We supply makers of 1/10 and 1/8 scale model cars and small robot arms.
They ask us for a standard-size 20 kg digital servo that fits the bays, arms and receivers they already use.

1. Volume is 100,000 a year. Factory cost is to be no more than 12 euros, with lead and plug.
2. It fits a chassis opening of 41 x 20.5 mm and four screws in 4.4 mm rubber grommets on 48.5 x 10 mm. The output axis lies on the long centreline, 10 mm from the middle of that pattern.
3. It may be 60 mm long over its mounting flange, 32 mm deep below the mounting plane and 20 mm high above it. Mass is at most 75 g.
4. It takes existing arms: 25-tooth spline, 5.9 mm over the teeth, 5.3 mm at the root, 4 mm long, with an M3 screw up to 6 mm deep.
5. Stall torque is 20 kg·cm (1.96 N m) at 4.8 V and 25 kg·cm (2.45 N m) at 7.4 V.
6. The output also bears a 20 kg (196 N) pull across the shaft, at mid-spline, from any side.
7. It holds 0.65 N m continuously without overheating.
8. Travel is 180 degrees. Unloaded, it covers 60 degrees in 0.16 s at 4.8 V and in 0.12 s at 7.4 V.
9. When new, the arm rocks by no more than 1 degree.
10. Supply is 4.8 to 7.4 V. Command is a pulse of 500 to 2500 µs at 50 to 333 Hz. Both come from three 0.64 mm square pins at 2.54 mm pitch, up to 300 mm away. The pins carry 3 A steadily and 5 A for 5 s.
11. Cars run in mud and rain, so it needs IP54.
12. A wrong signal or a lost position reading must not let it turn on until it wrecks itself.

**Design reasoning**

**The ratio the torque and speed allow**

A brushed motor of 17 x 18 mm gives 2.46 mN m per ampere and runs free at 18,000 rpm on 4.8 V. The receiver's pins allow 5 A for a short time. With 0.9 ohm in the circuit, that is √(5 × 4.8/0.9) = 5.16 A in the motor. Less 0.2 A of idle current, it gives 12.2 mN m. I allow 68% efficiency for four greased meshes and a shaft seal, so 1.96 N m needs at least 236:1. At 7.4 V, 2.45 N m with 6.2 A needs 244:1. The speed target at 4.8 V, 62.5 rpm, allows at most 288:1. The one at 7.4 V, 83.3 rpm, is easier, since the motor could then run at 28,000 rpm. I settle on 245:1.

A brushless motor would last longer, but it needs six power switches instead of four and a dearer winding. The 12 euro aim decides for brushed.

**Four meshes on two pins**

The opening leaves a case of 40 x 20 mm. Three meshes would need 6.25:1 each. On a 10-tooth pinion of module 0.3, that is a wheel of nearly 19 mm, and even a 20.5 mm case has only 18.3 mm between 1.1 mm walls. So there are four meshes: 10:50, 12:51, 10:37 and 9:28.

Laid out in a row, their centre distances add up to 39 mm. The motor would stand at x = 29, and the case ends at x = 20. I fold the train instead. The first and third compound gears share a 2 mm pin at x = 1.1, and the second runs on a 1.5 mm pin at x = 10.55. The motor then stands upright under the gears at x = 10.1, with board and potentiometer beside it.

**Teeth that grow toward the output**

At 2.46 N m the last mesh carries 2.46/0.0084, about 292 N. Working back with 9% loss a mesh, the others carry 117, 34 and 9 N. Materials follow the load:

- The motor pinion is brass and pinion 1 phosphor bronze. Wheels 1 and 2 are 7075 aluminium, which keeps the fast gears light. Their hard anodising isn't in the model yet and must be added.
- Pinions 2 and 3 are 42CrMo4 steel. Wheel 3 and the output gear are brass.

The last mesh has module 0.6 and a 5.2 mm face. I estimate 225 MPa at the brass root, against a yield near 310 MPa; this is still to be tested. All gears are turned and hobbed. The teeth of pinions 1 to 3 are turned down to stubs at one end and pressed into broached notches in their wheels, so torque passes through teeth and not through friction. The motor pinion alone relies on grip, with a 1.48 mm bore on a 1.5 mm shaft.

Teeth of wheels 1 to 3 are 0.045 mm thin and all others 0.015 mm. That gives 0.06 mm of backlash in the first three meshes, where moulded centres scatter, and 0.03 mm in the last.

**The output shaft and the sideways pull**

Gear, shaft and spline are one brass piece in two 6 x 10 x 2.5 ball bearings, 14.1 mm apart with the wheel midway. Stall alone puts 292/cos 25°/2, about 161 N, on each. Their static rating is about 218 N.

The 196 N pull acts 19.65 mm above the lower bearing, so the upper one sees 196 × 19.65/14.1 = 273 N. When the gear force points the same way as the pull, that becomes about 430 N. When the two oppose each other, the lower bearing sees about 240 N. This is a shortfall. A larger upper bearing would need a wider seat and a second type of bearing. I kept the small one for cost, but both must give way to one larger type with a static rating above 273 + 161 = 434 N. It can't pass between the stop lugs, so these must become a separate piece, put in after it; seats, spacing and height have to be worked out again, and all this costs more.

**Reading the angle, and stopping**

A magnetic sensor would not wear, but a carbon potentiometer costs less. Either reads the absolute angle at power-up. It sits under the output shaft, screwed to the deck. A moulded nylon D-key joins the two shafts without play and fits one way only.

The potentiometer turns 110 degrees to each side. A hardened 2.5 mm pin in the output gear therefore meets lugs in the top cover at 95 degrees. Stall puts 2.46/0.0056 = 439 N on a lug, so a brace ties each lug's free end to the side wall.

**A metal middle between moulded ends**

At 0.65 N m the motor draws 1.8 A and makes 1.8² × 0.8 = 2.6 W. An all-plastic case would hold that heat in. The middle shell is therefore 6063 aluminium, with a cradle 0.15 mm clear of the motor. The air gap passes about 0.14 W/K, so it costs about 18 K. A constant section suits extrusion, which needs a cheaper tool than die casting and no draft.

The bottom cover, gear deck and top cover hold many small seats, pegs and bosses. At 100,000 a year, moulding them in PA6-GF30 is cheapest, and they weigh half of what aluminium would. Moulding asks for draft, thin even walls and features that all draw straight. Crush ribs take up tolerance at the bearing seats. Three bronze bushes turned from bar spread the pin loads into the nylon; only the foot of the 1.5 mm pin is pressed straight into the deck.

Each of the three seams has a bead of soft silicone sealant in a groove 0.7 mm wide and 0.3 mm deep. The 1.1 mm wall has no room for a ring thicker than 0.6 mm, and such a ring would be squeezed by only 0.14 mm, about what the mouldings may stray. A bead 0.7 mm round has a section of 0.38 mm². The groove takes 0.21 mm², or 0.31 mm² where the parts stand 0.14 mm apart, so the bead fills it even there. The sealant cures neutral and is low in volatiles, since silicone vapour fouls brushes. It is laid just before a seam closes, and afresh whenever the servo is opened. Where the parts touch, 0.17 mm² is left over, and the teeth of the output gear pass only 0.2 mm from the upper seam. The bead therefore lies along the groove's outer edge, so that the surplus comes out on the outside, where it is wiped off. A ring on the output shaft, one under each screw head and a rubber grommet on the lead close the rest.

**Current, board and lead**

The FR4 board carries a four-switch bridge, a controller, a current shunt and a thermistor. It holds the motor to 6.2 A and the lead to 5 A, falls back to 1.8 A after 3 s of overload and cuts out at 70 °C. The lead is about 345 mm long. Its 22 AWG power cores have about 0.04 ohm out and back, so they lose 0.2 V at 5 A.

Bought parts are the motor, potentiometer, bearings, pins, screws, rings, shim, sealant, lead with grommet, plug and label.

**Built on the deck, closed from below**

1. The deck takes its bush, pins and lower bearing, then the motor from below.
2. The greased compounds and the output gear drop on from above, and the top cover closes over them.
3. Turned over, it takes the potentiometer and the shell.
4. The board sits on the bottom cover. Service loops let that cover lie beside the shell while the wires are soldered.
5. Four M2 x 32 screws clamp all four case parts before the sealant sets. Removing them and parting the sealant opens the servo again.

**Check against the brief**

- Cost: not costed; this must be done before release. Brushed motor, potentiometer, mouldings and extrusion serve it.
- Fit and arms: met, with a 40 x 20 mm case, holes on 48.5 x 10 mm, the axis 10 mm off their middle, and 25 teeth of 5.9/5.3 x 4 mm, tapped M3 6 mm deep. The lead's outlet stands 2.2 mm proud, so that end goes into the opening first, tilted.
- Size: met, at 54 of 60 mm long, 28.2 of 32 mm below the plane with screw heads, and 17.3 of 20 mm above.
- Mass: estimated at 60 g, to be weighed.
- Stall torque: 2.03 and 2.46 N m by calculation. The margin rests on the 68%, so it is to be tested.
- Sideways pull: missed. Both bearings can exceed their static rating.
- Continuous 0.65 N m: not shown. It takes 1.79 of the fallback's 1.8 A, if the 68% holds. In still air, 62 cm² of case at about 10 W/m²K warms by 42 K, so the 70 °C cut-out, which senses the warmer inside, can trip in air of 28 °C or even cooler. A heat path to the chassis or a motor with less loss must be worked out. Temperature is to be tested.
- Travel: met, 180 degrees.
- Speed: 0.136 s at 4.8 V, at the motor's free speed. At 7.4 V the controller holds it to 500 degrees a second, which is 0.12 s without starting, so from rest it misses. That cap must rise toward the motor's 689, and the run-up be worked out at both voltages. Drag of train and seal is to be tested.
- Rock: tooth thinning gives 0.4 degrees, and with pin play I estimate 0.7, to be tested. Moulded centres about 0.05 mm too far apart at the last mesh would use up the rest, so their tolerance has to be set. It grows as the brass of the last meshes beds in.
- Supply, signal and reach: the lead meets the 300 mm. The current limits and the response to 500 to 2500 µs pulses at 50 to 333 Hz are to be tested with the firmware.
- IP54: to be tested. The sealant fills seams that stand 0.14 mm open, about what the mouldings may stray; their flatness still needs watching.
- End of travel: not met yet, and to be tested. I estimate about 110 MPa at a lug's root, which leaves moist nylon no reserve. The stop is for mishaps, not for daily use. The controller keeps its target within 90 degrees and brakes the motor when the reading fails. The lugs must be thickened, by a sum that adds the running motor's blow to stall.

The model that follows doesn't have the larger bearings, the separate, thicker lugs, the higher speed cap, the hard anodising or an answer to the motor's heat yet. All of these, and the costing, hold up its release.

design.py (build123d, millimetres) builds the pieces and their assembly, and ends with product, the parts list, where each made piece names the folder of its shop programs. Its other words: bodies: what moves as one, the first standing still; joins: how the copies of a body hold; joints: a tree, each at 0 in the pose drawn; couples: gears, screws, belts and cables; cables: drawn only; order: each copy with the way it comes from, and how far; show: about six seconds of the product at work; yearly: how many are made in a year; spec: the ratings, loads, sizes and flows of such a product; drives: what moves each axis; tools: tool points with their payload. Part 1 of 2:

FILE: design.py
"""Standard-size 20 kg digital servo: brushed motor, four spur meshes, potentiometer and control board in a four-part sealed case."""

import math

from build123d import *


# ---- Case: plan, and heights above the floor
CASE_L, CASE_W, CASE_R = 40, 20, 0.7
Z_BOTTOM, Z_SHELL, Z_DECK, Z_COVER = 1.1, 4, 25.5, 28  # where each of the four case parts begins
Z_SHOULDER, Z_PLATFORM, Z_PAD, Z_BOSS, Z_TOP = 37.7, 39.4, 39.7, 40.7, 45.5
DRAFT, BORE_DRAFT = 1, 0.5
EDGE_R, ROOT_R = 0.2, 0.3  # outside edges; inside corners of the mouldings
SCREW_X, SCREW_Y = 17.6, 7.6
SCREWS = [(sx * SCREW_X, sy * SCREW_Y) for sx in (-1, 1) for sy in (-1, 1)]
SCREW_D, SCREW_PITCH, SCREW_L, HEAD_D, HEAD_H = 2, 0.4, 32, 3.8, 1.3
SCREW_CLEAR = 2.15
GUSSET = 2.1  # from a screw's axis to the slanted corner of each room
LIP, LIP_H, LIP_PLAY, LEAD_IN = 0.8, 1.1, 0.05, 0.3  # lips that locate the case parts in each other
GROOVE_LAND, GROOVE_W, GROOVE_DEEP, GROOVE_R = 0.38, 0.7, 0.3, 1.5  # at each of the three seams a bead of sealant fills a groove

# ---- Gear train: module, pressure angle, then teeth, profile shift and tip diameter of the pinion and of the wheel
MESH_1 = (0.3, 20, (10, 0.45, 3.8), (50, -0.45, 15.3))
MESH_2 = (0.3, 20, (12, 0.4, 4.4), (51, -0.4, 15.65))
MESH_3 = (0.4, 25, (10, 0.3, 5), (37, -0.17, 15.4))  # shifted out to the centres of mesh 2
MESH_4 = (0.6, 25, (9, 0.2, 6.85), (28, -0.2, 17.6))  # 292 N at stall: 225 MPa at the root of the brass tooth
BACKLASH = 0.015  # each tooth of the pinions and the output gear is thinner by this
WHEEL_BACKLASH = 0.045  # and each tooth of wheels 1 to 3, which takes up the scatter of the moulded centres
PRESS, SLIP, RUNNING = 0.01, 0.01, 0.02  # interference of a press fit in metal, play of a part that is slid in, play of a gear on its pin
MOTOR_PINION_PRESS = 0.02  # this pinion drives by its grip alone, on the motor's plain h6 shaft
GREASE = "synthetic gear grease with PTFE, NLGI 1, 0.05 g on the teeth, bore and end faces"


def pinion(mesh):
    """Module, teeth, shift, pressure angle and tip diameter of a mesh's small gear."""
    module, angle, (teeth, shift, tip), _ = mesh
    return module, teeth, shift, angle, tip


def wheel(mesh):
    module, angle, _, (teeth, shift, tip) = mesh
    return module, teeth, shift, angle, tip


def centres(mesh):
    return mesh[0] * (pinion(mesh)[1] + wheel(mesh)[1]) / 2


def ratio(mesh):
    return wheel(mesh)[1] / pinion(mesh)[1]


def tip_d(gear):
    return gear[4]


def root_d(gear):
    module, teeth, shift = gear[:3]
    return module * (teeth + 2 * shift - 2.5)


X_OUT = -10
X_MID = X_OUT + centres(MESH_4)  # centre pin: compounds 1 and 3
X_END = X_MID + centres(MESH_2)  # end pin: compound 2
X_MOTOR = X_MID + centres(MESH_1)
REDUCTION = ratio(MESH_1) * ratio(MESH_2) * ratio(MESH_3) * ratio(MESH_4)  # 245 : 1
TURN_2 = 180 / pinion(MESH_3)[1]  # how compound 2, compound 1 and the motor pinion stand at neutral, a gap facing each tooth
TURN_1 = -TURN_2 * ratio(MESH_2)
TURN_MOTOR = 180 / pinion(MESH_1)[1] - TURN_1 * ratio(MESH_1)
TRAVEL, OVERTRAVEL = 90, 5  # to each side of neutral; the stop lies a little further

# Heights in the gearbox
Z_UNDER, Z_FLOOR, Z_CEILING, Z_ROOF = 23.1, 25.1, 36.7, 38.25  # the deck's floor is sunk into the shell
Z_MOTOR_PINION, MOTOR_PINION_B, Z_CHAMBER = 24.7, 2.2, 27.3
Z_PINION_1, Z_WHEEL_1, WHEEL_1_B = 25.4, 25.5, 1.1
Z_WHEEL_2, WHEEL_2_B, Z_PINION_2, Z_BELL = 26.75, 1.2, 31.4, 33.4
Z_PINION_3, Z_WHEEL_3, WHEEL_3_B, Z_PINION_TOP = 28.1, 33.6, 2.8, 36.5
Z_JOURNAL, Z_OUTPUT, OUTPUT_B, Z_HUB = 22.4, 28.2, 5.2, 36.6
END_PLAY = 0.1
STUB_1, STUB_2, STUB_3 = 3.7, 4.2, 5.2  # at one end a pinion's teeth are turned down to stubs, which are pressed into its wheel
PILOT_1, PILOT_2, PILOT_3 = 3.2, 3.4, 4.2  # reamed bores of the wheels, before the stubs' notches are broached
BELL_D, BELL_BORE, BELL_GAP = 9, 7, 0.1  # wheel 2 covers the pedestal
BREAK = 0.1  # chamfer on the small turned pieces
MID_PIN_D, MID_PIN_L, END_PIN_D, END_PIN_L, Z_END_PIN = 2, 15.8, 1.5, 9.8, 28.6  # DIN 5402 needle rollers, each pressed into the deck
END_PIN_PRESS = 0.015  # the end pin stands on the floor of its hole
BUSH_D, BUSH_L, COLLAR_D, COLLAR_T, BUSH_BOSS, PLASTIC_PRESS = 4, 2.1, 5, 0.3, 6.2, 0.04  # a bush is drawn without its knurl
Z_TOP_BUSH = Z_PINION_TOP + END_PLAY
BEARING_D, BEARING_OD, BEARING_W, RING_T, RING_GAP = 6, 10, 2.5, 0.6, 0.03  # MR106
Z_LOW_BEARING = Z_FLOOR - BEARING_W  # the two bearings stand 14.1 apart, with the wheel midway between them
SEAT_PRESS, RIB_PRESS, SEAT_BOSS_D = 0.05, 0.15, 12.4  # a bearing's seat and its ribs
SEAT_RIBS, CRUSH_R = 8, 0.3  # crush ribs take up the mouldings' tolerance
RELIEF_D, RELIEF_H = 8.2, 0.15  # clears the inner ring

# ---- Output shaft: standard 25T hobby servo spline, with 90 degree V gaps, tapped M3
SPLINE_TEETH, SPLINE_D, SPLINE_ROOT, NECK_D = 25, 5.9, 5.3, 5.2
Z_TRACK, Z_NECK, Z_SPLINE, SPLINE_CHAMFER = 40.3, 40.9, 41.5, 0.35  # the seal's track ends in a cone, and a neck lies under the teeth
ARM_THREAD, ARM_PITCH, ARM_THREAD_L, ARM_DRILL_L, ARM_SINK = 3, 0.5, 6, 7, 3.3
HUB_D, JOURNAL_D, HOLLOW_D, HOLLOW_L = 6.5, BEARING_D - SLIP, 3, 10
SOCKET_D, SOCKET_FLAT, SOCKET_R, SOCKET_L, SOCKET_MOUTH = 4.2, 1.6, 0.8, 2.6, 4.8  # a D socket takes the potentiometer key one way only
STOP_R, STOP_D, STOP_L = 5.6, 2.5, 8  # a pin in the wheel meets two lugs in the top cover
DOWEL_OVER = 0.005  # the stop pin is an ISO 8734 dowel, whose m6 lies 0.002 to 0.008 over its size
KEY_H, KEY_PRESS, KEY_PLAY, KEY_GRIP = 2.5, 0.01, 0.05, 0.05  # a side: body in the socket, hole round the shaft, and the ribs that grip both without backlash

# ---- Top cover
COVER_WALL = 1.1
EAR_SPAN, EAR_W, EAR_R, Z_EAR, EAR_T = 54, 18.4, 1.2, 28.2, 2.4
MOUNT_X, MOUNT_Y, MOUNT_D, MOUNT_SLOT = 48.5, 10, 4.4, 2.7  # standard servo bay: four screws in rubber grommets
RIB_T, RIB_H, RIB_END, RIB_R = 1.2, 1.5, 26.6, 0.5
STEP_D, PLATFORM_W, PLATFORM_R, NOSE_R = 19.5, 18, 1, 6
PAD_X0, PAD_X1, PIN_PAD_D = 1.8, 14, 4
BOSS_D, CROWN_D, CROWN_H, SHAFT_HOLE = 13, 11.2, 0.2, 6.5
DIMPLE_AT, DIMPLE_D, DIMPLE_DEEP, PIP_D = (-1.9, -4.6), 2.4, 0.3, 0.8
GLAND_D, GLAND_H, GLAND_LIP_D, SHAFT_CORD = 7.25, 0.97, 6.2, 0.8  # the shaft ring is squeezed 21% and fills 84% of its gland
SHIM_BORE, SHIM_D, SHIM_T = 6.1, 8, 0.1  # the gland's lower wall
CORNER_BOSS_D, PILOT_D = 3.5, 1.7
LUG_T, LUG_FROM, LUG_TO, WEB_T = 2.6, 5.1, 9.4, 0.8
BRACE_T, BRACE_L, BRACE_ANGLE = 1.2, 7, 45  # from each lug's free end, past wheel 3, to the side wall
LABEL_L, LABEL_W, LABEL_T, LABEL_X = 10, 15.6, 0.1, 7.7

# ---- Shell
SHELL_WALL, CRADLE_WALL, CORNER_R = 1.25, 1.2, 0.8
PORT_D, PORT_SLIT, BORE_STOCK = 2.3, 1.3, 0.2  # open screw ports of the extrusion
REBATE_L, REBATE_W, REBATE_R, TOP_REBATE, LOW_REBATE = 37.6, 17.6, 1.2, 2.6, 3.6
SHELL_BREAK = 0.1
CRADLE_D = 17.3  # the motor hangs from the deck; the cradle stands 0.15 clear of it and takes its heat

# ---- Motor and potentiometer
MOTOR_D, MOTOR_L, MOTOR_SHAFT = 17, 18, 1.5
Z_MOTOR = Z_UNDER - MOTOR_L
MOTOR_NOSE_D, MOTOR_NOSE_L, MOTOR_TAIL_D, MOTOR_TAIL_L = 4.2, 1.2, 5, 1
MOTOR_SCREW_D, MOTOR_SCREW_PITCH, MOTOR_SCREW_L, MOTOR_SCREW_CLEAR, MOTOR_FRONT = 1.6, 0.35, 4, 1.8, 2.6
MOTOR_SCREWS = [(0, -5), (0, 5)]  # from the motor's axis
TAB_Y, TAB_W, TAB_T, TAB_L = 6, 1.6, 0.3, 2.4
LOW_VOLTS, VOLTS, MOTOR_RPM, MOTOR_OHMS, IDLE_AMPS = 4.8, 7.4, 18000, 0.8, 0.2  # the free speed is that at the lower voltage
BRIDGE_OHMS, EFFICIENCY = 0.1, 0.68  # the bridge with shunt and lead; four greased meshes with their pins and the seal
MOTOR_AMPS, LEAD_AMPS, SPEED = 6.2, 5, 500  # the controller's limits: the motor's current, the lead's mean current, degrees a second
POT_D, POT_H, POT_BUSH_D, POT_BUSH_L, POT_SHAFT, POT_FLAT = 10, 4.5, 4, 1.2, 2, 0.5
POT_LUG_R, POT_LUG_ANGLE, POT_LUG_D, POT_LUG_T = 6.9, 60, 3.6, 1
POT_SCREW_D, POT_SCREW_L, POT_PILOT, POT_PILOT_L = 1.4, 4, 1.12, 3.55
POT_PIN_X, POT_PITCH, POT_PIN_L = -3, 1.8, 2
Z_POT_SEAT = 21
Z_POT = Z_POT_SEAT - POT_H

# ---- Deck and bottom cover
SPIGOT_L, SPIGOT_W = REBATE_L - 2 * LIP_PLAY, REBATE_W - 2 * LIP_PLAY  # what enters the shell, at each end
TUB_WALL, TUB_GUSSET = 0.85, 1.35
PEDESTAL_D, PILOT_PLAY, GEAR_CLEAR = 6.5, 0.05, 0.2
BOTTOM_FLOOR, BOTTOM_R = 1, 0.5
HEAD_RING_BORE, HEAD_CORD, HEAD_GLAND_D, HEAD_GLAND_H = 1.8, 0.5, 3.25, 0.38  # the ring is stretched over its screw
BOARD_PEGS, BOARD_RESTS, BOARD_POST_D = [(-14.8, -6), (-14.8, 6)], [(0.1, -4.3), (0.1, 4.3)], 2
PEG_HOLE, PEG_PRESS, PEG_L = 1.2, 0.08, 1.3

# ---- Control board
BOARD_X0, BOARD_X1, BOARD_W, BOARD_T, BOARD_CORNER, Z_BOARD = -18.6, 1.2, 17.2, 1, 3.7, 6.5
LEAD_PADS = [(-12.7, y) for y in (-2, 0, 2)]  # signal, supply, ground
MOTOR_PADS = [(-5, y) for y in (-7.2, 7.2)]
POT_PADS = [(-1, k * POT_PITCH) for k in (-1, 0, 1)]
POWER_HOLE, SIGNAL_HOLE = 0.9, 0.6

# ---- Lead: three cores side by side, ending in a JR-type plug for 0.64 square pins at 2.54
CORE_D, Z_LEAD = 1.2, 2.8
GROMMET_W, GROMMET_H, GROMMET_OUT = 6.6, 2.4, 2.2
NOTCH_W, Z_NOTCH, PINCH_H, NECK_W, CORE_WEB = 5, 1.9, 0.2, 5.2, 0.5  # the notch and a rib in it squeeze the neck
FLANGE_W, FLANGE_T, NECK_GROOVE = 9, 1.5, 0.3  # the flange bears on the cover's wall and on the shell
END_WALL = (CASE_L - SPIGOT_L) / 2 + LIP
PLUG_W, PLUG_T, PLUG_L, PLUG_PITCH = 7.9, 2.6, 14, 2.54
CAVITY_W, CAVITY_T, MOUTH, MOUTH_L = 1.9, 1.7, 1, 0.8
WINDOW_Z0, WINDOW_Z1, LATCH_Z, LATCH_SLIT = 8.5, 10.4, 5.6, 0.25
CONTACT_W, CONTACT_Z0, CRIMP_L = 1.6, 2, 4
PLUG_AT, PLUG_YAW, PLUG_LEAN = (-29.2, 12, 24.2), -52, -8

UP = (Align.CENTER, Align.CENTER, Align.MIN)
DOWN = (Align.CENTER, Align.CENTER, Align.MAX)


def level(z, base):
    """The plane at height z in a piece whose origin stands at height base."""
    return Plane.XY.offset(z - base)


def edges_at(builder, z):
    """The edges that lie flat at height z."""
    return builder.edges().filter_by(Plane.XY).filter_by_position(Axis.Z, z - 0.001, z + 0.001)


def gear_outline(gear, thinner=BACKLASH):
    """Involute teeth, one of them centred on +x."""
    module, teeth, shift, angle, _ = gear
    alpha = math.radians(angle)
    pitch, tip, root = module * teeth / 2, tip_d(gear) / 2, root_d(gear) / 2
    base = pitch * math.cos(alpha)
    thickness = module * (math.pi / 2 + 2 * shift * math.tan(alpha)) - thinner

    def half(r):
        a = math.acos(min(base / r, 1))
        return thickness / (2 * pitch) + math.tan(alpha) - alpha - math.tan(a) + a

    def at(r, turn):
        return Vector(r * math.cos(turn), r * math.sin(turn))

    start, step, edges = max(base, root), 2 * math.pi / teeth, []
    radii = [start + (tip - start) * f for f in (0, 0.1, 0.3, 0.6, 1)]
    for a in (k * step for k in range(teeth)):
        for side in (-1, 1):
            edges.append(Edge.make_spline([at(r, a + side * half(r)) for r in radii]))
            if start > root:
                edges.append(Edge.make_line(at(root, a + side * half(start)), at(start, a + side * half(start))))
        edges.append(Edge.make_three_point_arc(at(tip, a - half(tip)), at(tip, a), at(tip, a + half(tip))))
        edges.append(Edge.make_three_point_arc(at(root, a + half(start)), at(root, a + step / 2), at(root, a + step - half(start))))
    face = Face(Wire(edges))
    return face if face.normal_at().Z > 0 else -face


def stub_outline(mesh, stub):
    """The broached notches of a wheel: its pinion's stub teeth, less the press."""
    return gear_outline((*pinion(mesh)[:4], stub - PRESS), BACKLASH + PRESS)


def d_outline(d, flat, corner):
    """A circle with a flat toward +x."""
    with BuildSketch() as outline:
        Circle(d / 2)
        with Locations((flat, 0)):
            Rectangle(d, d, align=(Align.MIN, Align.CENTER), mode=Mode.SUBTRACT)
        if corner:
            fillet(outline.vertices().filter_by_position(Axis.X, flat - 0.001, flat + 0.001), corner)
    return outline.sketch


def room_outline(length, width, gusset=GUSSET):
    """A room of the case, with its corners cut off in front of the screws."""
    cut = (length + width) / 2 - (SCREW_X + SCREW_Y - gusset * math.sqrt(2))
    with BuildSketch() as room:
        Rectangle(length, width)
        chamfer(room.vertices(), cut)
        fillet(room.vertices(), CORNER_R)
    return room.sketch


def groove_outline():
    """The groove of a seam's bead; it runs outside the screws."""
    with BuildSketch() as groove:
        for inset, mode in ((GROOVE_LAND, Mode.ADD), (GROOVE_LAND + GROOVE_W, Mode.SUBTRACT)):
            RectangleRounded(CASE_L - 2 * inset, CASE_W - 2 * inset, GROOVE_R + GROOVE_LAND - inset, mode=mode)
    return groove.sketch


def seat_ribs():
    """The crush ribs of a bearing's seat."""
    with BuildSketch() as ribs:
        with Locations((X_OUT, 0)), PolarLocations((BEARING_OD - RIB_PRESS) / 2 + CRUSH_R, SEAT_RIBS, 180 / SEAT_RIBS):
            Circle(CRUSH_R)
    return ribs.sketch


def lips(length, width, along, across):
    """Locating lips inside length x width, with a lead-in; along and across give their runs on the long and short sides."""
    with BuildPart() as part:
        for plane, face, runs in ((Plane.YZ, width / 2, along), (Plane.XZ, length / 2, across)):
            for start, end in runs:
                with BuildSketch(plane.offset(start)):
                    for s in (-1, 1):
                        corners = [(face - LIP, 0), (face, 0), (face, LIP_H - LEAD_IN), (face - LEAD_IN, LIP_H), (face - LIP, LIP_H)]
                        Polygon(*[(s * u, v) for u, v in corners][::s], align=None)
                extrude(amount=end - start)
    return part.part


def make_top_cover():
    base = Z_COVER
    with BuildPart() as cover:
        with BuildSketch():
            RectangleRounded(CASE_L, CASE_W, CASE_R)
        extrude(amount=Z_EAR - base)
        extrude(cover.faces().sort_by(Axis.Z)[-1], amount=Z_SHOULDER - Z_EAR, taper=DRAFT)
        fillet(cover.edges().group_by(Axis.Z)[-1], EDGE_R / 2)

        # Mounting ears with open holes, and a rib on each
        with BuildSketch(level(Z_EAR, base)) as ears:
            RectangleRounded(EAR_SPAN, EAR_W, EAR_R)
            with GridLocations(MOUNT_X, MOUNT_Y, 2, 2):
                Circle(MOUNT_D / 2, mode=Mode.SUBTRACT)
            with GridLocations(EAR_SPAN, MOUNT_Y, 2, 2):
                Rectangle(EAR_SPAN - MOUNT_X, MOUNT_SLOT, mode=Mode.SUBTRACT)
            fillet([v for v in ears.vertices() if abs(v.X) > MOUNT_X / 2 and abs(abs(abs(v.Y) - MOUNT_Y / 2) - MOUNT_SLOT / 2) < 0.01], LEAD_IN)
        extrude(amount=EAR_T)
        root = CASE_L / 2 - EDGE_R
        for side in (-1, 1):
            with BuildSketch(Plane.YZ.offset(side * root)), Locations((0, Z_EAR + EAR_T + RIB_H - base)):
                RectangleRounded(RIB_T, EAR_T - EDGE_R, RIB_R, align=(Align.CENTER, Align.MAX))
            extrude(amount=math.hypot(RIB_END - root, RIB_H), dir=(side * (RIB_END - root), 0, -RIB_H))

        # Platform over the gears, label pad and output boss
        with BuildSketch(level(Z_SHOULDER, base)):
            with Locations((X_OUT, 0)):
                Circle(STEP_D / 2)
                Rectangle(PAD_X1 - PLATFORM_R - X_OUT, PLATFORM_W, align=(Align.MIN, Align.CENTER))
            with Locations((X_END, 0)):
                Circle(NOSE_R)
        extrude(amount=Z_PLATFORM - Z_SHOULDER)
        fillet(cover.edges().group_by(Axis.Z)[-1], EDGE_R)
        with BuildSketch(level(Z_SHOULDER, base)) as pad:
            with Locations((PAD_X0, 0)):
                Rectangle(PAD_X1 - PAD_X0, PLATFORM_W, align=(Align.MIN, Align.CENTER))
            fillet(pad.vertices().group_by(Axis.X)[-1], PLATFORM_R)
            with Locations((X_MID, 0)):
                Circle(PIN_PAD_D / 2)
        extrude(amount=Z_PAD - Z_SHOULDER)
        fillet(cover.edges().group_by(Axis.Z)[-1], EDGE_R / 2)
        with BuildSketch(level(Z_PLATFORM, base)), Locations((X_OUT, 0)):
            Circle(BOSS_D / 2)
        extrude(amount=Z_BOSS - CROWN_H - Z_PLATFORM, taper=DRAFT)
        fillet(cover.edges().group_by(Axis.Z)[-1], EDGE_R)
        with BuildSketch(level(Z_BOSS - CROWN_H, base)), Locations((X_OUT, 0)):
            Circle(CROWN_D / 2)
        extrude(amount=CROWN_H, taper=30)
        with BuildSketch(level(Z_PLATFORM, base)), Locations(DIMPLE_AT):
            Circle(DIMPLE_D / 2)
        extrude(amount=-DIMPLE_DEEP, taper=45, mode=Mode.SUBTRACT)
        with BuildSketch(level(Z_PLATFORM - DIMPLE_DEEP, base)), Locations(DIMPLE_AT):
            Circle(PIP_D / 2)
        extrude(amount=DIMPLE_DEEP / 2, taper=30)

        # Gear room, cored out under the platform
        with BuildSketch():
            RectangleRounded(CASE_L - 2 * COVER_WALL, CASE_W - 2 * COVER_WALL, CORNER_BOSS_D / 2)
        extrude(amount=Z_CEILING - base, taper=BORE_DRAFT, mode=Mode.SUBTRACT)
        fillet(edges_at(cover, Z_CEILING - base), ROOT_R)
        with BuildSketch(), Locations((X_OUT, 0)):
            Circle(tip_d(wheel(MESH_4)) / 2 + GEAR_CLEAR)
        extrude(amount=Z_OUTPUT + OUTPUT_B + LEAD_IN - base, taper=BORE_DRAFT, mode=Mode.SUBTRACT)
        with BuildSketch(level(Z_CEILING, base)):
            with Locations((X_OUT, 0)):
                Circle(STEP_D / 2 - COVER_WALL)
                Rectangle(PAD_X1 - COVER_WALL - X_OUT, PLATFORM_W - 2 * COVER_WALL, align=(Align.MIN, Align.CENTER))
            with Locations((X_END, 0)):
                Circle(NOSE_R - COVER_WALL)
            with Locations((X_OUT, 0)):
                Circle(SEAT_BOSS_D / 2, mode=Mode.SUBTRACT)
            with Locations((X_MID, 0), (X_END, 0)):
                Circle(BUSH_BOSS / 2, mode=Mode.SUBTRACT)
            Rectangle(CASE_L, WEB_T, mode=Mode.SUBTRACT)
            with Locations((X_OUT, 0), (X_MID, 0), (X_END, 0)):
                Rectangle(WEB_T, CASE_W, mode=Mode.SUBTRACT)
        extrude(amount=Z_ROOF - Z_CEILING, mode=Mode.SUBTRACT)
        fillet(edges_at(cover, Z_ROOF - base), EDGE_R)

        # Screw bosses, and the two stop lugs with their braces
        with BuildSketch(level(Z_CEILING, base)), Locations(*SCREWS):
            Circle(CORNER_BOSS_D / 2 + (Z_CEILING - base) * math.tan(math.radians(BORE_DRAFT)))
        extrude(amount=base - Z_CEILING, taper=BORE_DRAFT)
        with BuildSketch(), Locations(*SCREWS):
            Circle(PILOT_D / 2)
        extrude(amount=Z_CEILING - base, taper=BORE_DRAFT, mode=Mode.SUBTRACT)
        with Locations(*SCREWS):
            Cone(SCREW_D / 2, PILOT_D / 2 - EDGE_R / 2, LEAD_IN, align=UP, mode=Mode.SUBTRACT)
        stops = [Pos(X_OUT, 0) * Rot(0, 0, s * (180 - TRAVEL - OVERTRAVEL)) * Pos(LUG_FROM, -s * (STOP_D + LUG_T) / 2) for s in (-1, 1)]
        braces = [stop * Pos(0, -s * LUG_T / 2) * Rot(0, 0, -s * BRACE_ANGLE) * Pos(0, s * BRACE_T / 2) for s, stop in zip((-1, 1), stops)]
        for bottom, top, reach in ((Z_OUTPUT + OUTPUT_B + LEAD_IN, Z_CEILING, LUG_TO), (Z_CEILING, Z_ROOF, STEP_D / 2 - COVER_WALL)):
            with BuildSketch(level(bottom, base)):
                with Locations(*braces):
                    Rectangle(BRACE_L, BRACE_T, align=(Align.MIN, Align.CENTER))
                Rectangle(CASE_L, 2 * reach, mode=Mode.INTERSECT)
                with Locations(*stops):
                    Rectangle(reach - LUG_FROM, LUG_T, align=(Align.MIN, Align.CENTER))
            extrude(amount=top - bottom)

        # Seats of the bearing, shaft ring and bushes
        seat, top = (BEARING_OD - SEAT_PRESS) / 2, BEARING_W + RELIEF_H
        with BuildSketch(Plane.XZ), Locations((X_OUT, Z_CEILING - base)):
            Polygon((0, 0), (seat + EDGE_R, 0), (seat, LEAD_IN), (seat, BEARING_W), (RELIEF_D / 2, BEARING_W), (RELIEF_D / 2, top), (GLAND_D / 2, top),
                    (GLAND_D / 2, top + GLAND_H), (GLAND_LIP_D / 2, top + GLAND_H), (SHAFT_HOLE / 2, Z_BOSS - Z_CEILING), (0, Z_BOSS - Z_CEILING), align=None)
        revolve(axis=Axis((X_OUT, 0, 0), (0, 0, 1)), mode=Mode.SUBTRACT)
        extrude(level(Z_CEILING + LEAD_IN, base) * seat_ribs(), BEARING_W - LEAD_IN)
        with Locations(level(Z_CEILING, base).reverse()), Locations((X_MID, 0), (X_END, 0)):
            CounterBoreHole((BUSH_D - PLASTIC_PRESS) / 2, COLLAR_D / 2 + PILOT_PLAY, Z_TOP_BUSH + COLLAR_T - Z_CEILING, Z_TOP_BUSH + BUSH_L + PILOT_PLAY - Z_CEILING)
        with Locations(level(Z_TOP_BUSH + COLLAR_T, base)), Locations((X_MID, 0), (X_END, 0)):
            Cone(BUSH_D / 2 + EDGE_R, BUSH_D / 2 - BREAK, LEAD_IN, align=UP, mode=Mode.SUBTRACT)
        with BuildSketch(level(Z_CEILING, base)), Locations((X_MID, 0)):
            Circle(MID_PIN_D / 2 + BREAK)
        extrude(amount=Z_UNDER + MID_PIN_L + PILOT_PLAY - Z_CEILING, mode=Mode.SUBTRACT)
    return cover.part


def make_gear_deck():
    base = Z_DECK
    inner_l, inner_w = (size - 2 * (COVER_WALL + LIP_PLAY) for size in (CASE_L, CASE_W))
    with BuildPart() as deck:
        with BuildSketch():
            RectangleRounded(CASE_L, CASE_W, CASE_R)
        extrude(amount=Z_COVER - base)

        # A tub that reaches into the shell and locates the deck, with a step for wheel 2
        extrude(room_outline(SPIGOT_L, SPIGOT_W, TUB_GUSSET), Z_UNDER - base)
        chamfer(deck.edges().group_by(Axis.Z)[0], LEAD_IN)
        extrude(level(Z_FLOOR, base) * room_outline(SPIGOT_L - 2 * TUB_WALL, SPIGOT_W - 2 * TUB_WALL, TUB_GUSSET + TUB_WALL), Z_COVER - Z_FLOOR, mode=Mode.SUBTRACT)
        fillet(edges_at(deck, Z_FLOOR - base), ROOT_R)
        with BuildSketch(level(Z_WHEEL_2 - GEAR_CLEAR, base)), Locations((X_END, 0)):
            Circle(tip_d(wheel(MESH_2)) / 2 + GEAR_CLEAR)
        extrude(amount=Z_COVER - Z_WHEEL_2 + GEAR_CLEAR, mode=Mode.SUBTRACT)

        # Sealant grooves in both faces, lips for the top cover, screw holes
        extrude(groove_outline(), GROOVE_DEEP, mode=Mode.SUBTRACT)
        extrude(level(Z_COVER, base) * groove_outline(), -GROOVE_DEEP, mode=Mode.SUBTRACT)
        add(level(Z_COVER, base) * lips(inner_l, inner_w, [(-5.5, 13.5)], [(-5.4, -3.9), (3.9, 5.4)]))
        with Locations(*SCREWS):
            Hole(SCREW_CLEAR / 2)

        # Seat of the lower bearing in the plane of the floor; the potentiometer is piloted in the same boss
        with BuildSketch(level(Z_UNDER, base)):
            with Locations((X_OUT, 0)):
                Circle(SEAT_BOSS_D / 2)
                SlotCenterToCenter(2 * POT_LUG_R, POT_LUG_D, rotation=POT_LUG_ANGLE)
        extrude(amount=Z_POT_SEAT - Z_UNDER)
        seat, pilot, ledge = (BEARING_OD - SEAT_PRESS) / 2, (POT_BUSH_D + PILOT_PLAY) / 2, Z_JOURNAL - RELIEF_H
        with BuildSketch(Plane.XZ), Locations((X_OUT, -base)):
            Polygon((0, Z_POT_SEAT), (pilot + LEAD_IN, Z_POT_SEAT), (pilot, Z_POT_SEAT + LEAD_IN), (pilot, ledge), (RELIEF_D / 2, ledge), (RELIEF_D / 2, Z_LOW_BEARING),
                    (seat, Z_LOW_BEARING), (seat, Z_FLOOR - LEAD_IN), (seat + EDGE_R, Z_FLOOR), (0, Z_FLOOR), align=None)
        revolve(axis=Axis((X_OUT, 0, 0), (0, 0, 1)), mode=Mode.SUBTRACT)
        extrude(level(Z_LOW_BEARING, base) * seat_ribs(), BEARING_W - LEAD_IN)
        with BuildSketch(level(Z_POT_SEAT, base)), Locations((X_OUT, 0)), PolarLocations(POT_LUG_R, 2, POT_LUG_ANGLE):
            Circle(POT_PILOT / 2)
        extrude(amount=POT_PILOT_L, taper=BORE_DRAFT, mode=Mode.SUBTRACT)

        # Pedestal of the end pin: it bridges the motor pinion and leaves room for wheel 1
        with BuildSketch(level(Z_FLOOR, base)):
            with Locations((X_END, 0)):
                Circle(PEDESTAL_D / 2)
            with Locations((X_MID, 0)):
                Circle(tip_d(wheel(MESH_1)) / 2 + GEAR_CLEAR, mode=Mode.SUBTRACT)
        extrude(amount=Z_PINION_2 - Z_FLOOR, taper=BORE_DRAFT)
        with Locations((X_END, 0, Z_PINION_2 - base)):
            CounterSinkHole((END_PIN_D - END_PIN_PRESS) / 2, END_PIN_D / 2 + EDGE_R, Z_PINION_2 - Z_END_PIN, 90)

        # Pilot and screw holes of the motor, seat of the centre pin's bush
        with BuildSketch(level(Z_UNDER, base)), Locations((X_MOTOR, 0)):
            Circle((MOTOR_NOSE_D + PILOT_PLAY) / 2)
        extrude(amount=Z_CHAMBER - Z_UNDER, taper=BORE_DRAFT, mode=Mode.SUBTRACT)
        with Locations((X_MOTOR, 0, Z_UNDER - base)):
            Cone(MOTOR_NOSE_D / 2 + LEAD_IN, MOTOR_NOSE_D / 2, LEAD_IN, align=UP, mode=Mode.SUBTRACT)
            with Locations(*MOTOR_SCREWS):
                Hole(MOTOR_SCREW_CLEAR / 2)
        with Locations((X_MID, 0, Z_FLOOR - base)):
            CounterSinkHole((BUSH_D - PLASTIC_PRESS) / 2, BUSH_D / 2 + BREAK, counter_sink_angle=90)
    return deck.part


def shell_section():
    """The extrusion: a room for board and potentiometer, the motor's cradle, and an open port for each screw."""
    with BuildSketch() as room:
        add(room_outline(CASE_L - 2 * SHELL_WALL, CASE_W - 2 * SHELL_WALL))
        with Locations((X_MOTOR, 0)):
            Circle(CRADLE_D / 2 + CRADLE_WALL, mode=Mode.SUBTRACT)
            Rectangle(CASE_L, CASE_W, align=(Align.MIN, Align.CENTER), mode=Mode.SUBTRACT)
        fillet(room.vertices().group_by(Axis.X)[-1], CORNER_R)
    with BuildSketch() as section:
        RectangleRounded(CASE_L, CASE_W, CASE_R)
        add(room.sketch, mode=Mode.SUBTRACT)
        with Locations((X_MOTOR, 0)):
            Circle(CRADLE_D / 2 - BORE_STOCK, mode=Mode.SUBTRACT)
        for x, y in SCREWS:
            with Locations(Pos(x, y) * Rot(0, 0, math.degrees(math.atan2(-y / SCREW_Y, -x / SCREW_X)))):
                Circle(PORT_D / 2, mode=Mode.SUBTRACT)
                Rectangle(GUSSET + CORNER_R, PORT_SLIT, align=(Align.MIN, Align.CENTER), mode=Mode.SUBTRACT)
    return section.sketch


def make_shell():
    height = Z_DECK - Z_SHELL
    with BuildPart() as shell:
        extrude(shell_section(), height)
        with Locations((X_MOTOR, 0)):
            Hole(CRADLE_D / 2)
        # Rebates for the deck and for the bottom cover's lips; the floor of the lower one keeps the board on its pegs
        for z, depth in ((height, -TOP_REBATE), (0, LOW_REBATE)):
            with BuildSketch(Plane.XY.offset(z)):
                RectangleRounded(REBATE_L, REBATE_W, REBATE_R)
            extrude(amount=depth, mode=Mode.SUBTRACT)
            with BuildSketch(Plane.XY.offset(z)):
                RectangleRounded(REBATE_L + 2 * SHELL_BREAK, REBATE_W + 2 * SHELL_BREAK, REBATE_R + SHELL_BREAK)
            extrude(amount=math.copysign(SHELL_BREAK, depth), taper=45, mode=Mode.SUBTRACT)
        ends = shell.faces().sort_by(Axis.Z)
        chamfer(ends[0].outer_wire().edges() + ends[-1].outer_wire().edges(), SHELL_BREAK)
    return shell.part


def notch_section():
    """The grommet's notch in the end face of the bottom cover."""
    side = [(NOTCH_W / 2, Z_NOTCH), (NOTCH_W / 2, Z_SHELL - EDGE_R), (NOTCH_W / 2 + BREAK, Z_SHELL)]
    with BuildSketch(Plane.YZ.offset(-CASE_L / 2)) as notch, Locations((0, -Z_BOTTOM)):
        Polygon(*side, *[(-y, z) for y, z in side[::-1]], align=None)
    return notch.sketch


def make_bottom_cover():
    base, floor = Z_BOTTOM, Z_BOTTOM + BOTTOM_FLOOR
    with BuildPart() as cover:
        with BuildSketch(level(Z_SHELL, base)):
            RectangleRounded(CASE_L, CASE_W, CASE_R)
        extrude(amount=base - Z_SHELL, taper=DRAFT)
        fillet(cover.edges().group_by(Axis.Z)[0], BOTTOM_R)

        # Tray with four posts under the board; two of them end in pegs that hold it
        extrude(level(floor, base) * room_outline(SPIGOT_L - 2 * LIP, SPIGOT_W - 2 * LIP), Z_SHELL - floor, mode=Mode.SUBTRACT)
        fillet(edges_at(cover, BOTTOM_FLOOR), ROOT_R)
        with BuildSketch(level(Z_BOARD, base)), Locations(*BOARD_PEGS, *BOARD_RESTS):
            Circle(BOARD_POST_D / 2)
        extrude(amount=floor - Z_BOARD, taper=-DRAFT)
        with BuildSketch(level(Z_BOARD, base)), Locations(*BOARD_PEGS):
            Circle((PEG_HOLE + PEG_PRESS) / 2)
        extrude(amount=PEG_L)
        chamfer(cover.edges().group_by(Axis.Z)[-1], LEAD_IN)

        # Sealant groove, and lips that stop short of the motor
        extrude(level(Z_SHELL, base) * groove_outline(), -GROOVE_DEEP, mode=Mode.SUBTRACT)
        add(level(Z_SHELL, base) * lips(SPIGOT_L, SPIGOT_W, [(-13.5, 6)], [(-5.4, -3.8), (3.8, 5.4)]))

        # The grommet's notch with its lead-in and pinch rib, and a seat for the flange
        extrude(notch_section(), END_WALL, mode=Mode.SUBTRACT)
        with BuildSketch(level(Z_NOTCH, base)), Locations((END_WALL - CASE_L / 2, 0)):
            Rectangle(FLANGE_T + BREAK, FLANGE_W + 2 * BREAK, align=(Align.MIN, Align.CENTER))
        extrude(amount=Z_SHELL - Z_NOTCH, mode=Mode.SUBTRACT)
        with BuildSketch(Plane.XZ), Locations(((END_WALL - CASE_L) / 2, Z_NOTCH + PINCH_H - CRUSH_R - base)):
            Circle(CRUSH_R)
        extrude(amount=NOTCH_W / 2, both=True)

        # Seats of the screw heads, open to the corners
        with BuildSketch(), GridLocations(CASE_L, CASE_W, 2, 2):
            RectangleRounded(CASE_L - 2 * SCREW_X + HEAD_D + LEAD_IN, CASE_W - 2 * SCREW_Y + HEAD_D + LEAD_IN, HEAD_D / 2)
        extrude(amount=HEAD_H - base, mode=Mode.SUBTRACT)
        with Locations(level(HEAD_H, base).reverse()), Locations(*SCREWS):
            CounterBoreHole(SCREW_CLEAR / 2, HEAD_GLAND_D / 2, HEAD_GLAND_H)
    return cover.part


# Radius and height of the output shaft's corners, under and over its wheel
LOW_SHAFT = [(JOURNAL_D / 2 - EDGE_R, Z_JOURNAL), (JOURNAL_D / 2, Z_JOURNAL + LEAD_IN), (JOURNAL_D / 2, Z_FLOOR), (HUB_D / 2, Z_FLOOR), (HUB_D / 2, Z_OUTPUT)]
TOP_SHAFT = [(HUB_D / 2, Z_OUTPUT + OUTPUT_B), (HUB_D / 2, Z_HUB), (JOURNAL_D / 2, Z_HUB), (JOURNAL_D / 2, Z_TRACK), (NECK_D / 2, Z_NECK), (NECK_D / 2, Z_SPLINE),
             (SPLINE_D / 2, Z_SPLINE + LEAD_IN), (SPLINE_D / 2, Z_TOP - SPLINE_CHAMFER), (SPLINE_D / 2 - SPLINE_CHAMFER, Z_TOP)]


def make_output_gear():
    base, top = Z_JOURNAL, Z_TOP - Z_JOURNAL
    with BuildPart() as shaft:
        with BuildSketch(Plane.XZ), Locations((0, -base)):
            Polygon((0, Z_JOURNAL), *LOW_SHAFT, *TOP_SHAFT, (0, Z_TOP), align=None)
        revolve(axis=Axis.Z)
        with BuildSketch(level(Z_SPLINE, base)), PolarLocations(SPLINE_ROOT / 2, SPLINE_TEETH, 180):
            deep = (SPLINE_D - SPLINE_ROOT) / 2
            Polygon((0, 0), (deep, -deep), (deep, deep), align=None)
        extrude(amount=Z_TOP - Z_SPLINE, mode=Mode.SUBTRACT)

        # Wheel, with the hole of the stop pin
        extrude(level(Z_OUTPUT, base) * gear_outline(wheel(MESH_4)), OUTPUT_B)
        with Locations(level(Z_OUTPUT, base).reverse()), Locations((-STOP_R, 0)):
            CounterSinkHole((STOP_D - PRESS) / 2, STOP_D / 2 + BREAK, counter_sink_angle=90)

        # Thread for the arm's screw
        drill = (ARM_THREAD - ARM_PITCH) / 2
        with BuildSketch(Plane.XZ):
            Polygon((0, top), (0, top - ARM_DRILL_L - drill / math.tan(math.radians(59))), (drill, top - ARM_DRILL_L), (drill, top - ARM_THREAD_L),
                    (ARM_THREAD / 2, top - ARM_THREAD_L), (ARM_THREAD / 2, top - (ARM_SINK - ARM_THREAD) / 2), (ARM_SINK / 2, top), align=None)
        revolve(axis=Axis.Z, mode=Mode.SUBTRACT)

        # The lower journal is hollow, and ends in the key's socket
        with BuildSketch(Plane.XZ):
            Polygon((0, 0), (SOCKET_MOUTH / 2, 0), (HOLLOW_D / 2, (SOCKET_MOUTH - HOLLOW_D) / 2), (HOLLOW_D / 2, HOLLOW_L),
                    (0, HOLLOW_L + HOLLOW_D / 2 / math.tan(math.radians(59))), align=None)
        revolve(axis=Axis.Z, mode=Mode.SUBTRACT)
        extrude(d_outline(SOCKET_D, SOCKET_FLAT, SOCKET_R), SOCKET_L, mode=Mode.SUBTRACT)
    return shaft.part


def pinion_profile(mesh, stub, stub_l, face):
    """Diameter and height of a pinion's corners. The teeth stand back from a plain thrust ring at each end."""
    ring, tip = root_d(pinion(mesh)) - BREAK, tip_d(pinion(mesh))
    return [(ring, 0), (stub, EDGE_R), (stub, stub_l), (tip, stub_l), (tip, stub_l + face - BREAK), (ring, stub_l + face)]


def stub_pinion(mesh, stub, stub_l, face, pin):
    """A pinion that runs on a gear pin; the end for its wheel stands on z = 0"""
    length = stub_l + face
    with BuildPart() as part:
        with BuildSketch(Plane.XZ):
            Polygon((0, 0), *[(d / 2, z) for d, z in pinion_profile(mesh, stub, stub_l, face)], (0, length), align=None)
        revolve(axis=Axis.Z)
        with BuildSketch():
            Circle(tip_d(pinion(mesh)))
            add(gear_outline((*pinion(mesh)[:4], tip_d(pinion(mesh)) + BREAK)), mode=Mode.SUBTRACT)
        extrude(amount=length, mode=Mode.SUBTRACT)
        for end in (Plane.XY.reverse(), Plane.XY.offset(length)):
            with Locations(end):
                CounterSinkHole((pin + RUNNING) / 2, pin / 2 + BREAK, length, 90)
    return part.part


def flat_wheel(mesh, face, pilot, notches):
    with BuildPart() as part:
        extrude(gear_outline(wheel(mesh), WHEEL_BACKLASH), face)
        with Locations((0, 0, face)):
            CounterSinkHole(pilot / 2, pilot / 2 + BREAK, counter_sink_angle=90)
        extrude(notches, face, mode=Mode.SUBTRACT)
    return part.part


# Mesh, the stubs' diameter and length, face width and pin of each pinion
PINION_1 = (MESH_2, STUB_1, Z_WHEEL_1 + WHEEL_1_B - Z_PINION_1, Z_PINION_3 - Z_WHEEL_1 - WHEEL_1_B, MID_PIN_D)
PINION_2 = (MESH_3, STUB_2, Z_BELL - Z_PINION_2, Z_PINION_TOP - Z_BELL, END_PIN_D)
PINION_3 = (MESH_4, STUB_3, Z_PINION_TOP - Z_WHEEL_3, Z_WHEEL_3 - Z_PINION_3, MID_PIN_D)
MOTOR_PINION_BORE = MOTOR_SHAFT - MOTOR_PINION_PRESS
DECK_BUSH_BORE, CENTRE_BUSH_BORE, END_BUSH_BORE = MID_PIN_D - PRESS, MID_PIN_D + SLIP, END_PIN_D + SLIP


def make_pinion_1():
    return stub_pinion(*PINION_1)


def make_pinion_2():
    return stub_pinion(*PINION_2)


def make_pinion_3():
    return stub_pinion(*PINION_3)


def make_wheel_1():
    return flat_wheel(MESH_1, WHEEL_1_B, PILOT_1, stub_outline(MESH_2, STUB_1))


def make_wheel_3():
    return flat_wheel(MESH_3, WHEEL_3_B, PILOT_3, stub_outline(MESH_4, STUB_3))


def make_wheel_2():
    height = Z_BELL - Z_WHEEL_2
    with BuildPart() as part:
        with BuildSketch():
            Circle(BELL_D / 2)
        extrude(amount=height)
        chamfer(part.edges().group_by(Axis.Z)[-1], LEAD_IN)
        extrude(gear_outline(wheel(MESH_2), WHEEL_BACKLASH), WHEEL_2_B)
        with BuildSketch():
            Circle(BELL_BORE / 2)
        extrude(amount=Z_PINION_2 + BELL_GAP - Z_WHEEL_2, mode=Mode.SUBTRACT)
        with Locations((0, 0, height)):
            CounterSinkHole(PILOT_2 / 2, PILOT_2 / 2 + BREAK, counter_sink_angle=90)
        extrude(stub_outline(MESH_3, STUB_2), height, mode=Mode.SUBTRACT)
    return part.part


def make_motor_pinion():
    """It is pressed on until it is flush with the end of the shaft"""
    with BuildPart() as part:
        extrude(gear_outline(pinion(MESH_1)), MOTOR_PINION_B)
        with Locations(Plane.XY.reverse()):
            CounterSinkHole(MOTOR_PINION_BORE / 2, MOTOR_PINION_BORE / 2 + EDGE_R, counter_sink_angle=90)
    return part.part


def pin_bush(bore):
    """A knurled bush; its collar stops it in its seat and takes the gear's thrust"""
    with BuildPart() as bush:
        Cylinder(BUSH_D / 2, BUSH_L, align=UP)
        chamfer(bush.edges().group_by(Axis.Z)[0], EDGE_R)
        with Locations((0, 0, BUSH_L)):
            Cylinder(COLLAR_D / 2, COLLAR_T, align=DOWN)
            CounterSinkHole(bore / 2, bore / 2 + EDGE_R, counter_sink_angle=90)
    return bush.part


def make_deck_bush():
    return pin_bush(DECK_BUSH_BORE)


def make_centre_bush():
    return pin_bush(CENTRE_BUSH_BORE)


def make_end_bush():
    return pin_bush(END_BUSH_BORE)


def make_pot_key():
    """A D-shaped sleeve with crush ribs outside and inside, and a lead-in at each"""
    outside, inside = SOCKET_D / 2 + KEY_GRIP, POT_SHAFT / 2 - KEY_GRIP
    with BuildPart() as key:
        with BuildSketch():
            add(d_outline(SOCKET_D + 2 * KEY_PRESS, SOCKET_FLAT + KEY_PRESS, SOCKET_R))
            with PolarLocations(outside - CRUSH_R, 3, 100, 160, endpoint=True):
                Circle(CRUSH_R)
            with Locations((SOCKET_FLAT + KEY_GRIP - CRUSH_R, 0)), GridLocations(0, POT_SHAFT / 2, 1, 2):
                Circle(CRUSH_R)
            add(d_outline(POT_SHAFT + 2 * KEY_PLAY, POT_FLAT + KEY_PLAY, 0), mode=Mode.SUBTRACT)
            with PolarLocations(inside + CRUSH_R, 2, 125, 110, endpoint=True):
                Circle(CRUSH_R)
            with Locations((POT_FLAT - KEY_GRIP + CRUSH_R, 0)), GridLocations(0, POT_SHAFT / 2, 1, 2):
                Circle(CRUSH_R)
        extrude(amount=KEY_H)
        with BuildSketch(Plane.XZ):
            Polygon((POT_SHAFT / 2 + LEAD_IN, 0), (SOCKET_D, 0), (SOCKET_FLAT - EDGE_R, KEY_H), (0, KEY_H), (0, POT_SHAFT / 2 + LEAD_IN), align=None)
        revolve(axis=Axis.Z, mode=Mode.INTERSECT)
    return key.part


BOARD_OUTLINE = [(BOARD_X1, -BOARD_W / 2), (BOARD_X1, BOARD_W / 2), (BOARD_X0 + BOARD_CORNER, BOARD_W / 2), (BOARD_X0, BOARD_W / 2 - BOARD_CORNER),
                 (BOARD_X0, BOARD_CORNER - BOARD_W / 2), (BOARD_X0 + BOARD_CORNER, -BOARD_W / 2)]


def make_control_board():
    with BuildPart() as board:
        with BuildSketch():
            Polygon(*BOARD_OUTLINE, align=None)
            with Locations(*LEAD_PADS, *MOTOR_PADS):
                Circle(POWER_HOLE / 2, mode=Mode.SUBTRACT)
            with Locations(*POT_PADS):
                Circle(SIGNAL_HOLE / 2, mode=Mode.SUBTRACT)
            with Locations(*BOARD_PEGS):
                Circle(PEG_HOLE / 2, mode=Mode.SUBTRACT)
        extrude(amount=BOARD_T)
    return board.part


# ---- Bought parts, to their catalogue sizes
CAN_END, ARMATURE_D, ARMATURE_L, AIR_GAP, COMMUTATOR_D, SHAFT_PLAY = 2, 11.5, 10, 0.3, 3.5, 0.03

def make_motor_can():
    with BuildPart() as can:
        Cylinder(MOTOR_D / 2, MOTOR_L, align=UP)
        fillet(can.edges().filter_by(GeomType.CIRCLE), 0.8)
        with Locations((0, 0, MOTOR_L)):
            Cylinder(MOTOR_NOSE_D / 2, MOTOR_NOSE_L, align=UP)
            with Locations(*MOTOR_SCREWS):
                Hole(MOTOR_SCREW_D / 2, MOTOR_FRONT)
        Cylinder(MOTOR_TAIL_D / 2, MOTOR_TAIL_L, align=DOWN)
        with GridLocations(0, 2 * TAB_Y, 1, 2):
            Box(TAB_W, TAB_T, TAB_L, align=DOWN)
        with Locations((0, 0, CAN_END)):
            Cylinder(ARMATURE_D / 2 + AIR_GAP, MOTOR_L - CAN_END - MOTOR_FRONT, align=UP, mode=Mode.SUBTRACT)
        Hole((MOTOR_SHAFT + SHAFT_PLAY) / 2)
    return can.part


def make_motor_rotor():
    with BuildPart() as rotor:
        with BuildSketch(Plane.XY.offset(MOTOR_L - MOTOR_FRONT - AIR_GAP - ARMATURE_L)):
            Circle(ARMATURE_D / 2)
            with PolarLocations(ARMATURE_D / 2, 3):
                Rectangle(ARMATURE_D / 2, 1.4, mode=Mode.SUBTRACT)
        extrude(amount=ARMATURE_L)
        with Locations((0, 0, CAN_END + BREAK)):
            Cylinder(COMMUTATOR_D / 2, MOTOR_L - CAN_END - MOTOR_FRONT - 2 * BREAK, align=UP)
        with Locations((0, 0, -MOTOR_TAIL_L)):
            Cylinder(MOTOR_SHAFT / 2, Z_MOTOR_PINION + MOTOR_PINION_B - Z_MOTOR + MOTOR_TAIL_L, align=UP)
        chamfer(rotor.edges().group_by(Axis.Z)[-1], BREAK)
    return rotor.part


def make_pot_body():
    with BuildPart() as pot:
        Cylinder(POT_D / 2, POT_H, align=UP)
        with BuildSketch(Plane.XY.offset(POT_H)):
            SlotCenterToCenter(2 * POT_LUG_R, POT_LUG_D, rotation=POT_LUG_ANGLE)
            with PolarLocations(POT_LUG_R, 2, POT_LUG_ANGLE):
                Circle(POT_SCREW_D / 2 + BREAK, mode=Mode.SUBTRACT)
        extrude(amount=-POT_LUG_T)
        with Locations((0, 0, POT_H)):
            Cylinder(POT_BUSH_D / 2, POT_BUSH_L, align=UP)
        chamfer(pot.edges().group_by(Axis.Z)[-1], LEAD_IN)
        with Locations((POT_PIN_X, 0)), GridLocations(0, POT_PITCH, 1, 3):
            Box(TAB_T, 1, POT_PIN_L, align=DOWN)
        with Locations((0, 0, POT_LUG_T)):
            Cylinder(POT_D / 2 - POT_LUG_T, POT_H - 2 * POT_LUG_T, align=UP, mode=Mode.SUBTRACT)
            Cylinder((POT_SHAFT + SHAFT_PLAY) / 2, POT_H + POT_BUSH_L, align=UP, mode=Mode.SUBTRACT)
    return pot.part


def make_pot_shaft():
    flat = Z_JOURNAL - Z_POT
    with BuildPart() as shaft:
        with Locations((0, 0, POT_LUG_T + LIP_PLAY)):
            Cylinder(POT_D / 2 - POT_LUG_T - LEAD_IN, POT_H - 2 * (POT_LUG_T + LIP_PLAY), align=UP)  # wiper carrier
            Cylinder(POT_SHAFT / 2, flat + SOCKET_L - POT_LUG_T - LIP_PLAY, align=UP)
        with Locations((POT_FLAT + POT_SHAFT / 2, 0, flat)):
            Box(POT_SHAFT, POT_SHAFT, SOCKET_L, align=UP, mode=Mode.SUBTRACT)
        chamfer(shaft.edges().group_by(Axis.Z)[-1], EDGE_R)
    return shaft.part


def bearing_ring(inside, outside):
    with BuildPart() as ring:
        with BuildSketch():
            Circle(outside / 2)
            Circle(inside / 2, mode=Mode.SUBTRACT)
        extrude(amount=BEARING_W)
        chamfer(ring.edges().filter_by(GeomType.CIRCLE), BREAK)
    return ring.part


def make_bearing_inner():
    return bearing_ring(BEARING_D, BEARING_D + 2 * RING_T)


def make_bearing_outer():
    """The outer ring with its balls and cage."""
    return bearing_ring(BEARING_D + 2 * RING_T + 2 * RING_GAP, BEARING_OD)


def round_pin(d, length):
    with BuildPart() as pin:
        Cylinder(d / 2, length, align=UP)
        chamfer(pin.edges().filter_by(GeomType.CIRCLE), EDGE_R)
    return pin.part


def make_centre_pin():
    return round_pin(MID_PIN_D, MID_PIN_L)


def make_end_pin():
    return round_pin(END_PIN_D, END_PIN_L)


def make_stop_pin():
    return round_pin(STOP_D + DOWEL_OVER, STOP_L)


def pan_screw(d, length, head_d, head_h):
    with BuildPart() as screw:
        Cylinder(head_d / 2, head_h, align=UP)
        fillet(screw.edges().group_by(Axis.Z)[-1], 0.6 * head_h)
        Cylinder(d / 2, length, align=DOWN)
        chamfer(screw.edges().group_by(Axis.Z)[0], LEAD_IN)
        for angle in (0, 90):  # cross recess
            with BuildSketch(Plane.XZ.rotated((0, 0, angle))):
                Polygon((-0.55 * d, head_h), (-0.2 * d, 0.2 * head_h), (0.2 * d, 0.2 * head_h), (0.55 * d, head_h), align=None)
            extrude(amount=d / 8, both=True, mode=Mode.SUBTRACT)
    return screw.part


def make_case_screw():
    return pan_screw(SCREW_D, SCREW_L, HEAD_D, HEAD_H)


def make_pot_screw():
    return pan_screw(POT_SCREW_D, POT_SCREW_L, 2.7, 1.15)


def make_motor_screw():
    return pan_screw(MOTOR_SCREW_D, MOTOR_SCREW_L, 3.2, 1.3)


def make_seam_bead():
    """The sealant as it fills its groove."""
    with BuildPart() as bead:
        extrude(groove_outline(), GROOVE_DEEP)
    return bead.part


def o_ring(bore, cord):
    with BuildPart() as ring:
        Torus((bore + cord) / 2, cord / 2)
    return ring.part


def make_shaft_ring():
    return o_ring(BEARING_D, SHAFT_CORD)


def make_shaft_shim():
    with BuildPart() as shim:
        Cylinder(SHIM_D / 2, SHIM_T, align=UP)
        Hole(SHIM_BORE / 2)
    return shim.part


def make_screw_ring():
    return o_ring(HEAD_RING_BORE, HEAD_CORD)


def make_grommet():
    """It is moulded on the lead. Its origin lies in the case's end face, on the lead's middle."""
    low, high = Z_NOTCH - Z_LEAD, Z_SHELL - Z_LEAD
    with BuildPart() as grommet:
        with BuildSketch(Plane.YZ), Locations((0, high - BREAK - GROMMET_H / 2)):
            RectangleRounded(GROMMET_W, GROMMET_H, BOTTOM_R)
        extrude(amount=-GROMMET_OUT, taper=3)

        # The neck carries the sealant's groove across the notch; flange and tongue rise into the shell
        with Locations((END_WALL / 2, 0, low)):
            Box(END_WALL, NECK_W, high - low, align=UP)
        with Locations((GROOVE_LAND + GROOVE_W / 2, 0, high)):
            Box(GROOVE_W, NECK_W, NECK_GROOVE, align=DOWN, mode=Mode.SUBTRACT)
        with BuildSketch(Plane.XY.offset(low)), Locations((END_WALL, 0)):
            Rectangle(FLANGE_T, FLANGE_W, align=(Align.MIN, Align.CENTER))
            Rectangle(LIP, NECK_W, align=(Align.MAX, Align.CENTER))
        extrude(amount=high + LIP_H - low)
        chamfer(grommet.edges().group_by(Axis.Z)[-1], LEAD_IN)
        with BuildSketch(Plane.YZ):
            Rectangle(2 * CORE_D, CORE_WEB)
            with GridLocations(CORE_D, 0, 3, 1):
                Circle(CORE_D / 2)
        extrude(amount=2 * GROMMET_OUT, both=True, mode=Mode.SUBTRACT)
    return grommet.part


def make_plug_housing():
    with BuildPart() as plug:
        with BuildSketch() as outline:
            Rectangle(PLUG_W, PLUG_T)
            chamfer(outline.vertices().group_by(Axis.Y)[-1], 0.6)  # keys the plug in its socket
        extrude(amount=PLUG_L)
        chamfer(plug.edges().group_by(Axis.Z)[-1], EDGE_R)
        with GridLocations(PLUG_PITCH, 0, 3, 1):
            Box(CAVITY_W, CAVITY_T, PLUG_L - MOUTH_L, align=UP, mode=Mode.SUBTRACT)
        with BuildSketch(Plane.XY.offset(PLUG_L - MOUTH_L)), GridLocations(PLUG_PITCH, 0, 3, 1):
            Rectangle(MOUTH, MOUTH)
        extrude(amount=MOUTH_L, taper=-15, mode=Mode.SUBTRACT)
        with BuildSketch(Plane.XZ), GridLocations(PLUG_PITCH, 0, 3, 1):  # a window and a latch over each contact
            with Locations((0, LATCH_Z)):
                Rectangle(CAVITY_W, WINDOW_Z1 - LATCH_Z, align=(Align.CENTER, Align.MIN))
                Rectangle(CAVITY_W - 2 * LATCH_SLIT, WINDOW_Z0 - LATCH_Z, align=(Align.CENTER, Align.MIN), mode=Mode.SUBTRACT)
        extrude(amount=PLUG_T, mode=Mode.SUBTRACT)
    return plug.part


def make_plug_contact():
    with BuildPart() as contact:
        with Locations((0, 0, CONTACT_Z0)):
            Box(CONTACT_W, CONTACT_W, PLUG_L - MOUTH_L - CONTACT_Z0, align=UP)
            Cylinder(CORE_D / 2, CRIMP_L, align=UP, mode=Mode.SUBTRACT)
        with Locations((0, -CONTACT_W / 2, WINDOW_Z0)):  # the lance that the latch holds
            Box(MOUTH, PLUG_T - CONTACT_W - BREAK, WINDOW_Z1 - WINDOW_Z0 - LEAD_IN, align=UP)
        with Locations((0, 0, PLUG_L - MOUTH_L)):
            Box(0.64, 0.64, 5, align=DOWN, mode=Mode.SUBTRACT)
    return contact.part


def make_label():
    with BuildPart() as label:
        Box(LABEL_L, LABEL_W, LABEL_T, align=UP)
    return label.part


PLUG = Pos(*PLUG_AT) * Rot(0, 0, PLUG_YAW) * Rot(0, PLUG_LEAN, 0)
FLIP = Rot(180, 0, 0)

if __name__ == "__main__":
    inner, outer, seam_bead, contact = make_bearing_inner(), make_bearing_outer(), make_seam_bead(), make_plug_contact()
    case_screw, screw_ring, pot_screw, motor_screw = make_case_screw(), make_screw_ring(), make_pot_screw(), make_motor_screw()
    assembly = Compound(children=[
        Location((0, 0, Z_SHELL)) * make_shell(),  # Shell-1
        Location((0, 0, Z_BOTTOM)) * make_bottom_cover(),  # Bottom cover-1
        Location((0, 0, Z_DECK)) * make_gear_deck(),  # Gear deck-1
        Location((0, 0, Z_COVER)) * make_top_cover(),  # Top cover-1
        Location((LABEL_X, 0, Z_PAD)) * make_label(),  # Label-1
        Location((X_OUT, 0, Z_JOURNAL)) * make_output_gear(),  # Output gear-1
        Location((X_OUT - STOP_R, 0, Z_OUTPUT)) * make_stop_pin(),  # Stop pin-1
        Location((X_OUT, 0, Z_JOURNAL + SOCKET_L - KEY_H)) * make_pot_key(),  # Pot key-1
        *[Location((X_OUT, 0, z)) * inner for z in (Z_LOW_BEARING, Z_CEILING)],  # Bearing inner ring
        *[Location((X_OUT, 0, z)) * outer for z in (Z_LOW_BEARING, Z_CEILING)],  # Bearing outer ring
        Location((X_MID, 0, Z_PINION_TOP)) * FLIP * make_pinion_3(),  # Pinion 3-1
        Location((X_MID, 0, Z_WHEEL_3 + WHEEL_3_B)) * FLIP * make_wheel_3(),  # Wheel 3-1
        Location((X_END, 0, Z_PINION_2), (0, 0, TURN_2)) * make_pinion_2(),  # Pinion 2-1
        Location((X_END, 0, Z_WHEEL_2), (0, 0, TURN_2)) * make_wheel_2(),  # Wheel 2-1
        Location((X_MID, 0, Z_PINION_1), (0, 0, TURN_1)) * make_pinion_1(),  # Pinion 1-1
        Location((X_MID, 0, Z_WHEEL_1), (0, 0, TURN_1)) * make_wheel_1(),  # Wheel 1-1
        Location((X_MOTOR, 0, Z_MOTOR_PINION), (0, 0, TURN_MOTOR)) * make_motor_pinion(),  # Motor pinion-1
        Location((X_MID, 0, Z_UNDER)) * make_centre_pin(),  # Centre pin-1
        Location((X_END, 0, Z_END_PIN)) * make_end_pin(),  # End pin-1
        Location((X_MID, 0, Z_FLOOR + COLLAR_T - BUSH_L)) * make_deck_bush(),  # Deck bush-1
        Location((X_MID, 0, Z_TOP_BUSH + BUSH_L)) * FLIP * make_centre_bush(),  # Centre bush-1
        Location((X_END, 0, Z_TOP_BUSH + BUSH_L)) * FLIP * make_end_bush(),  # End bush-1
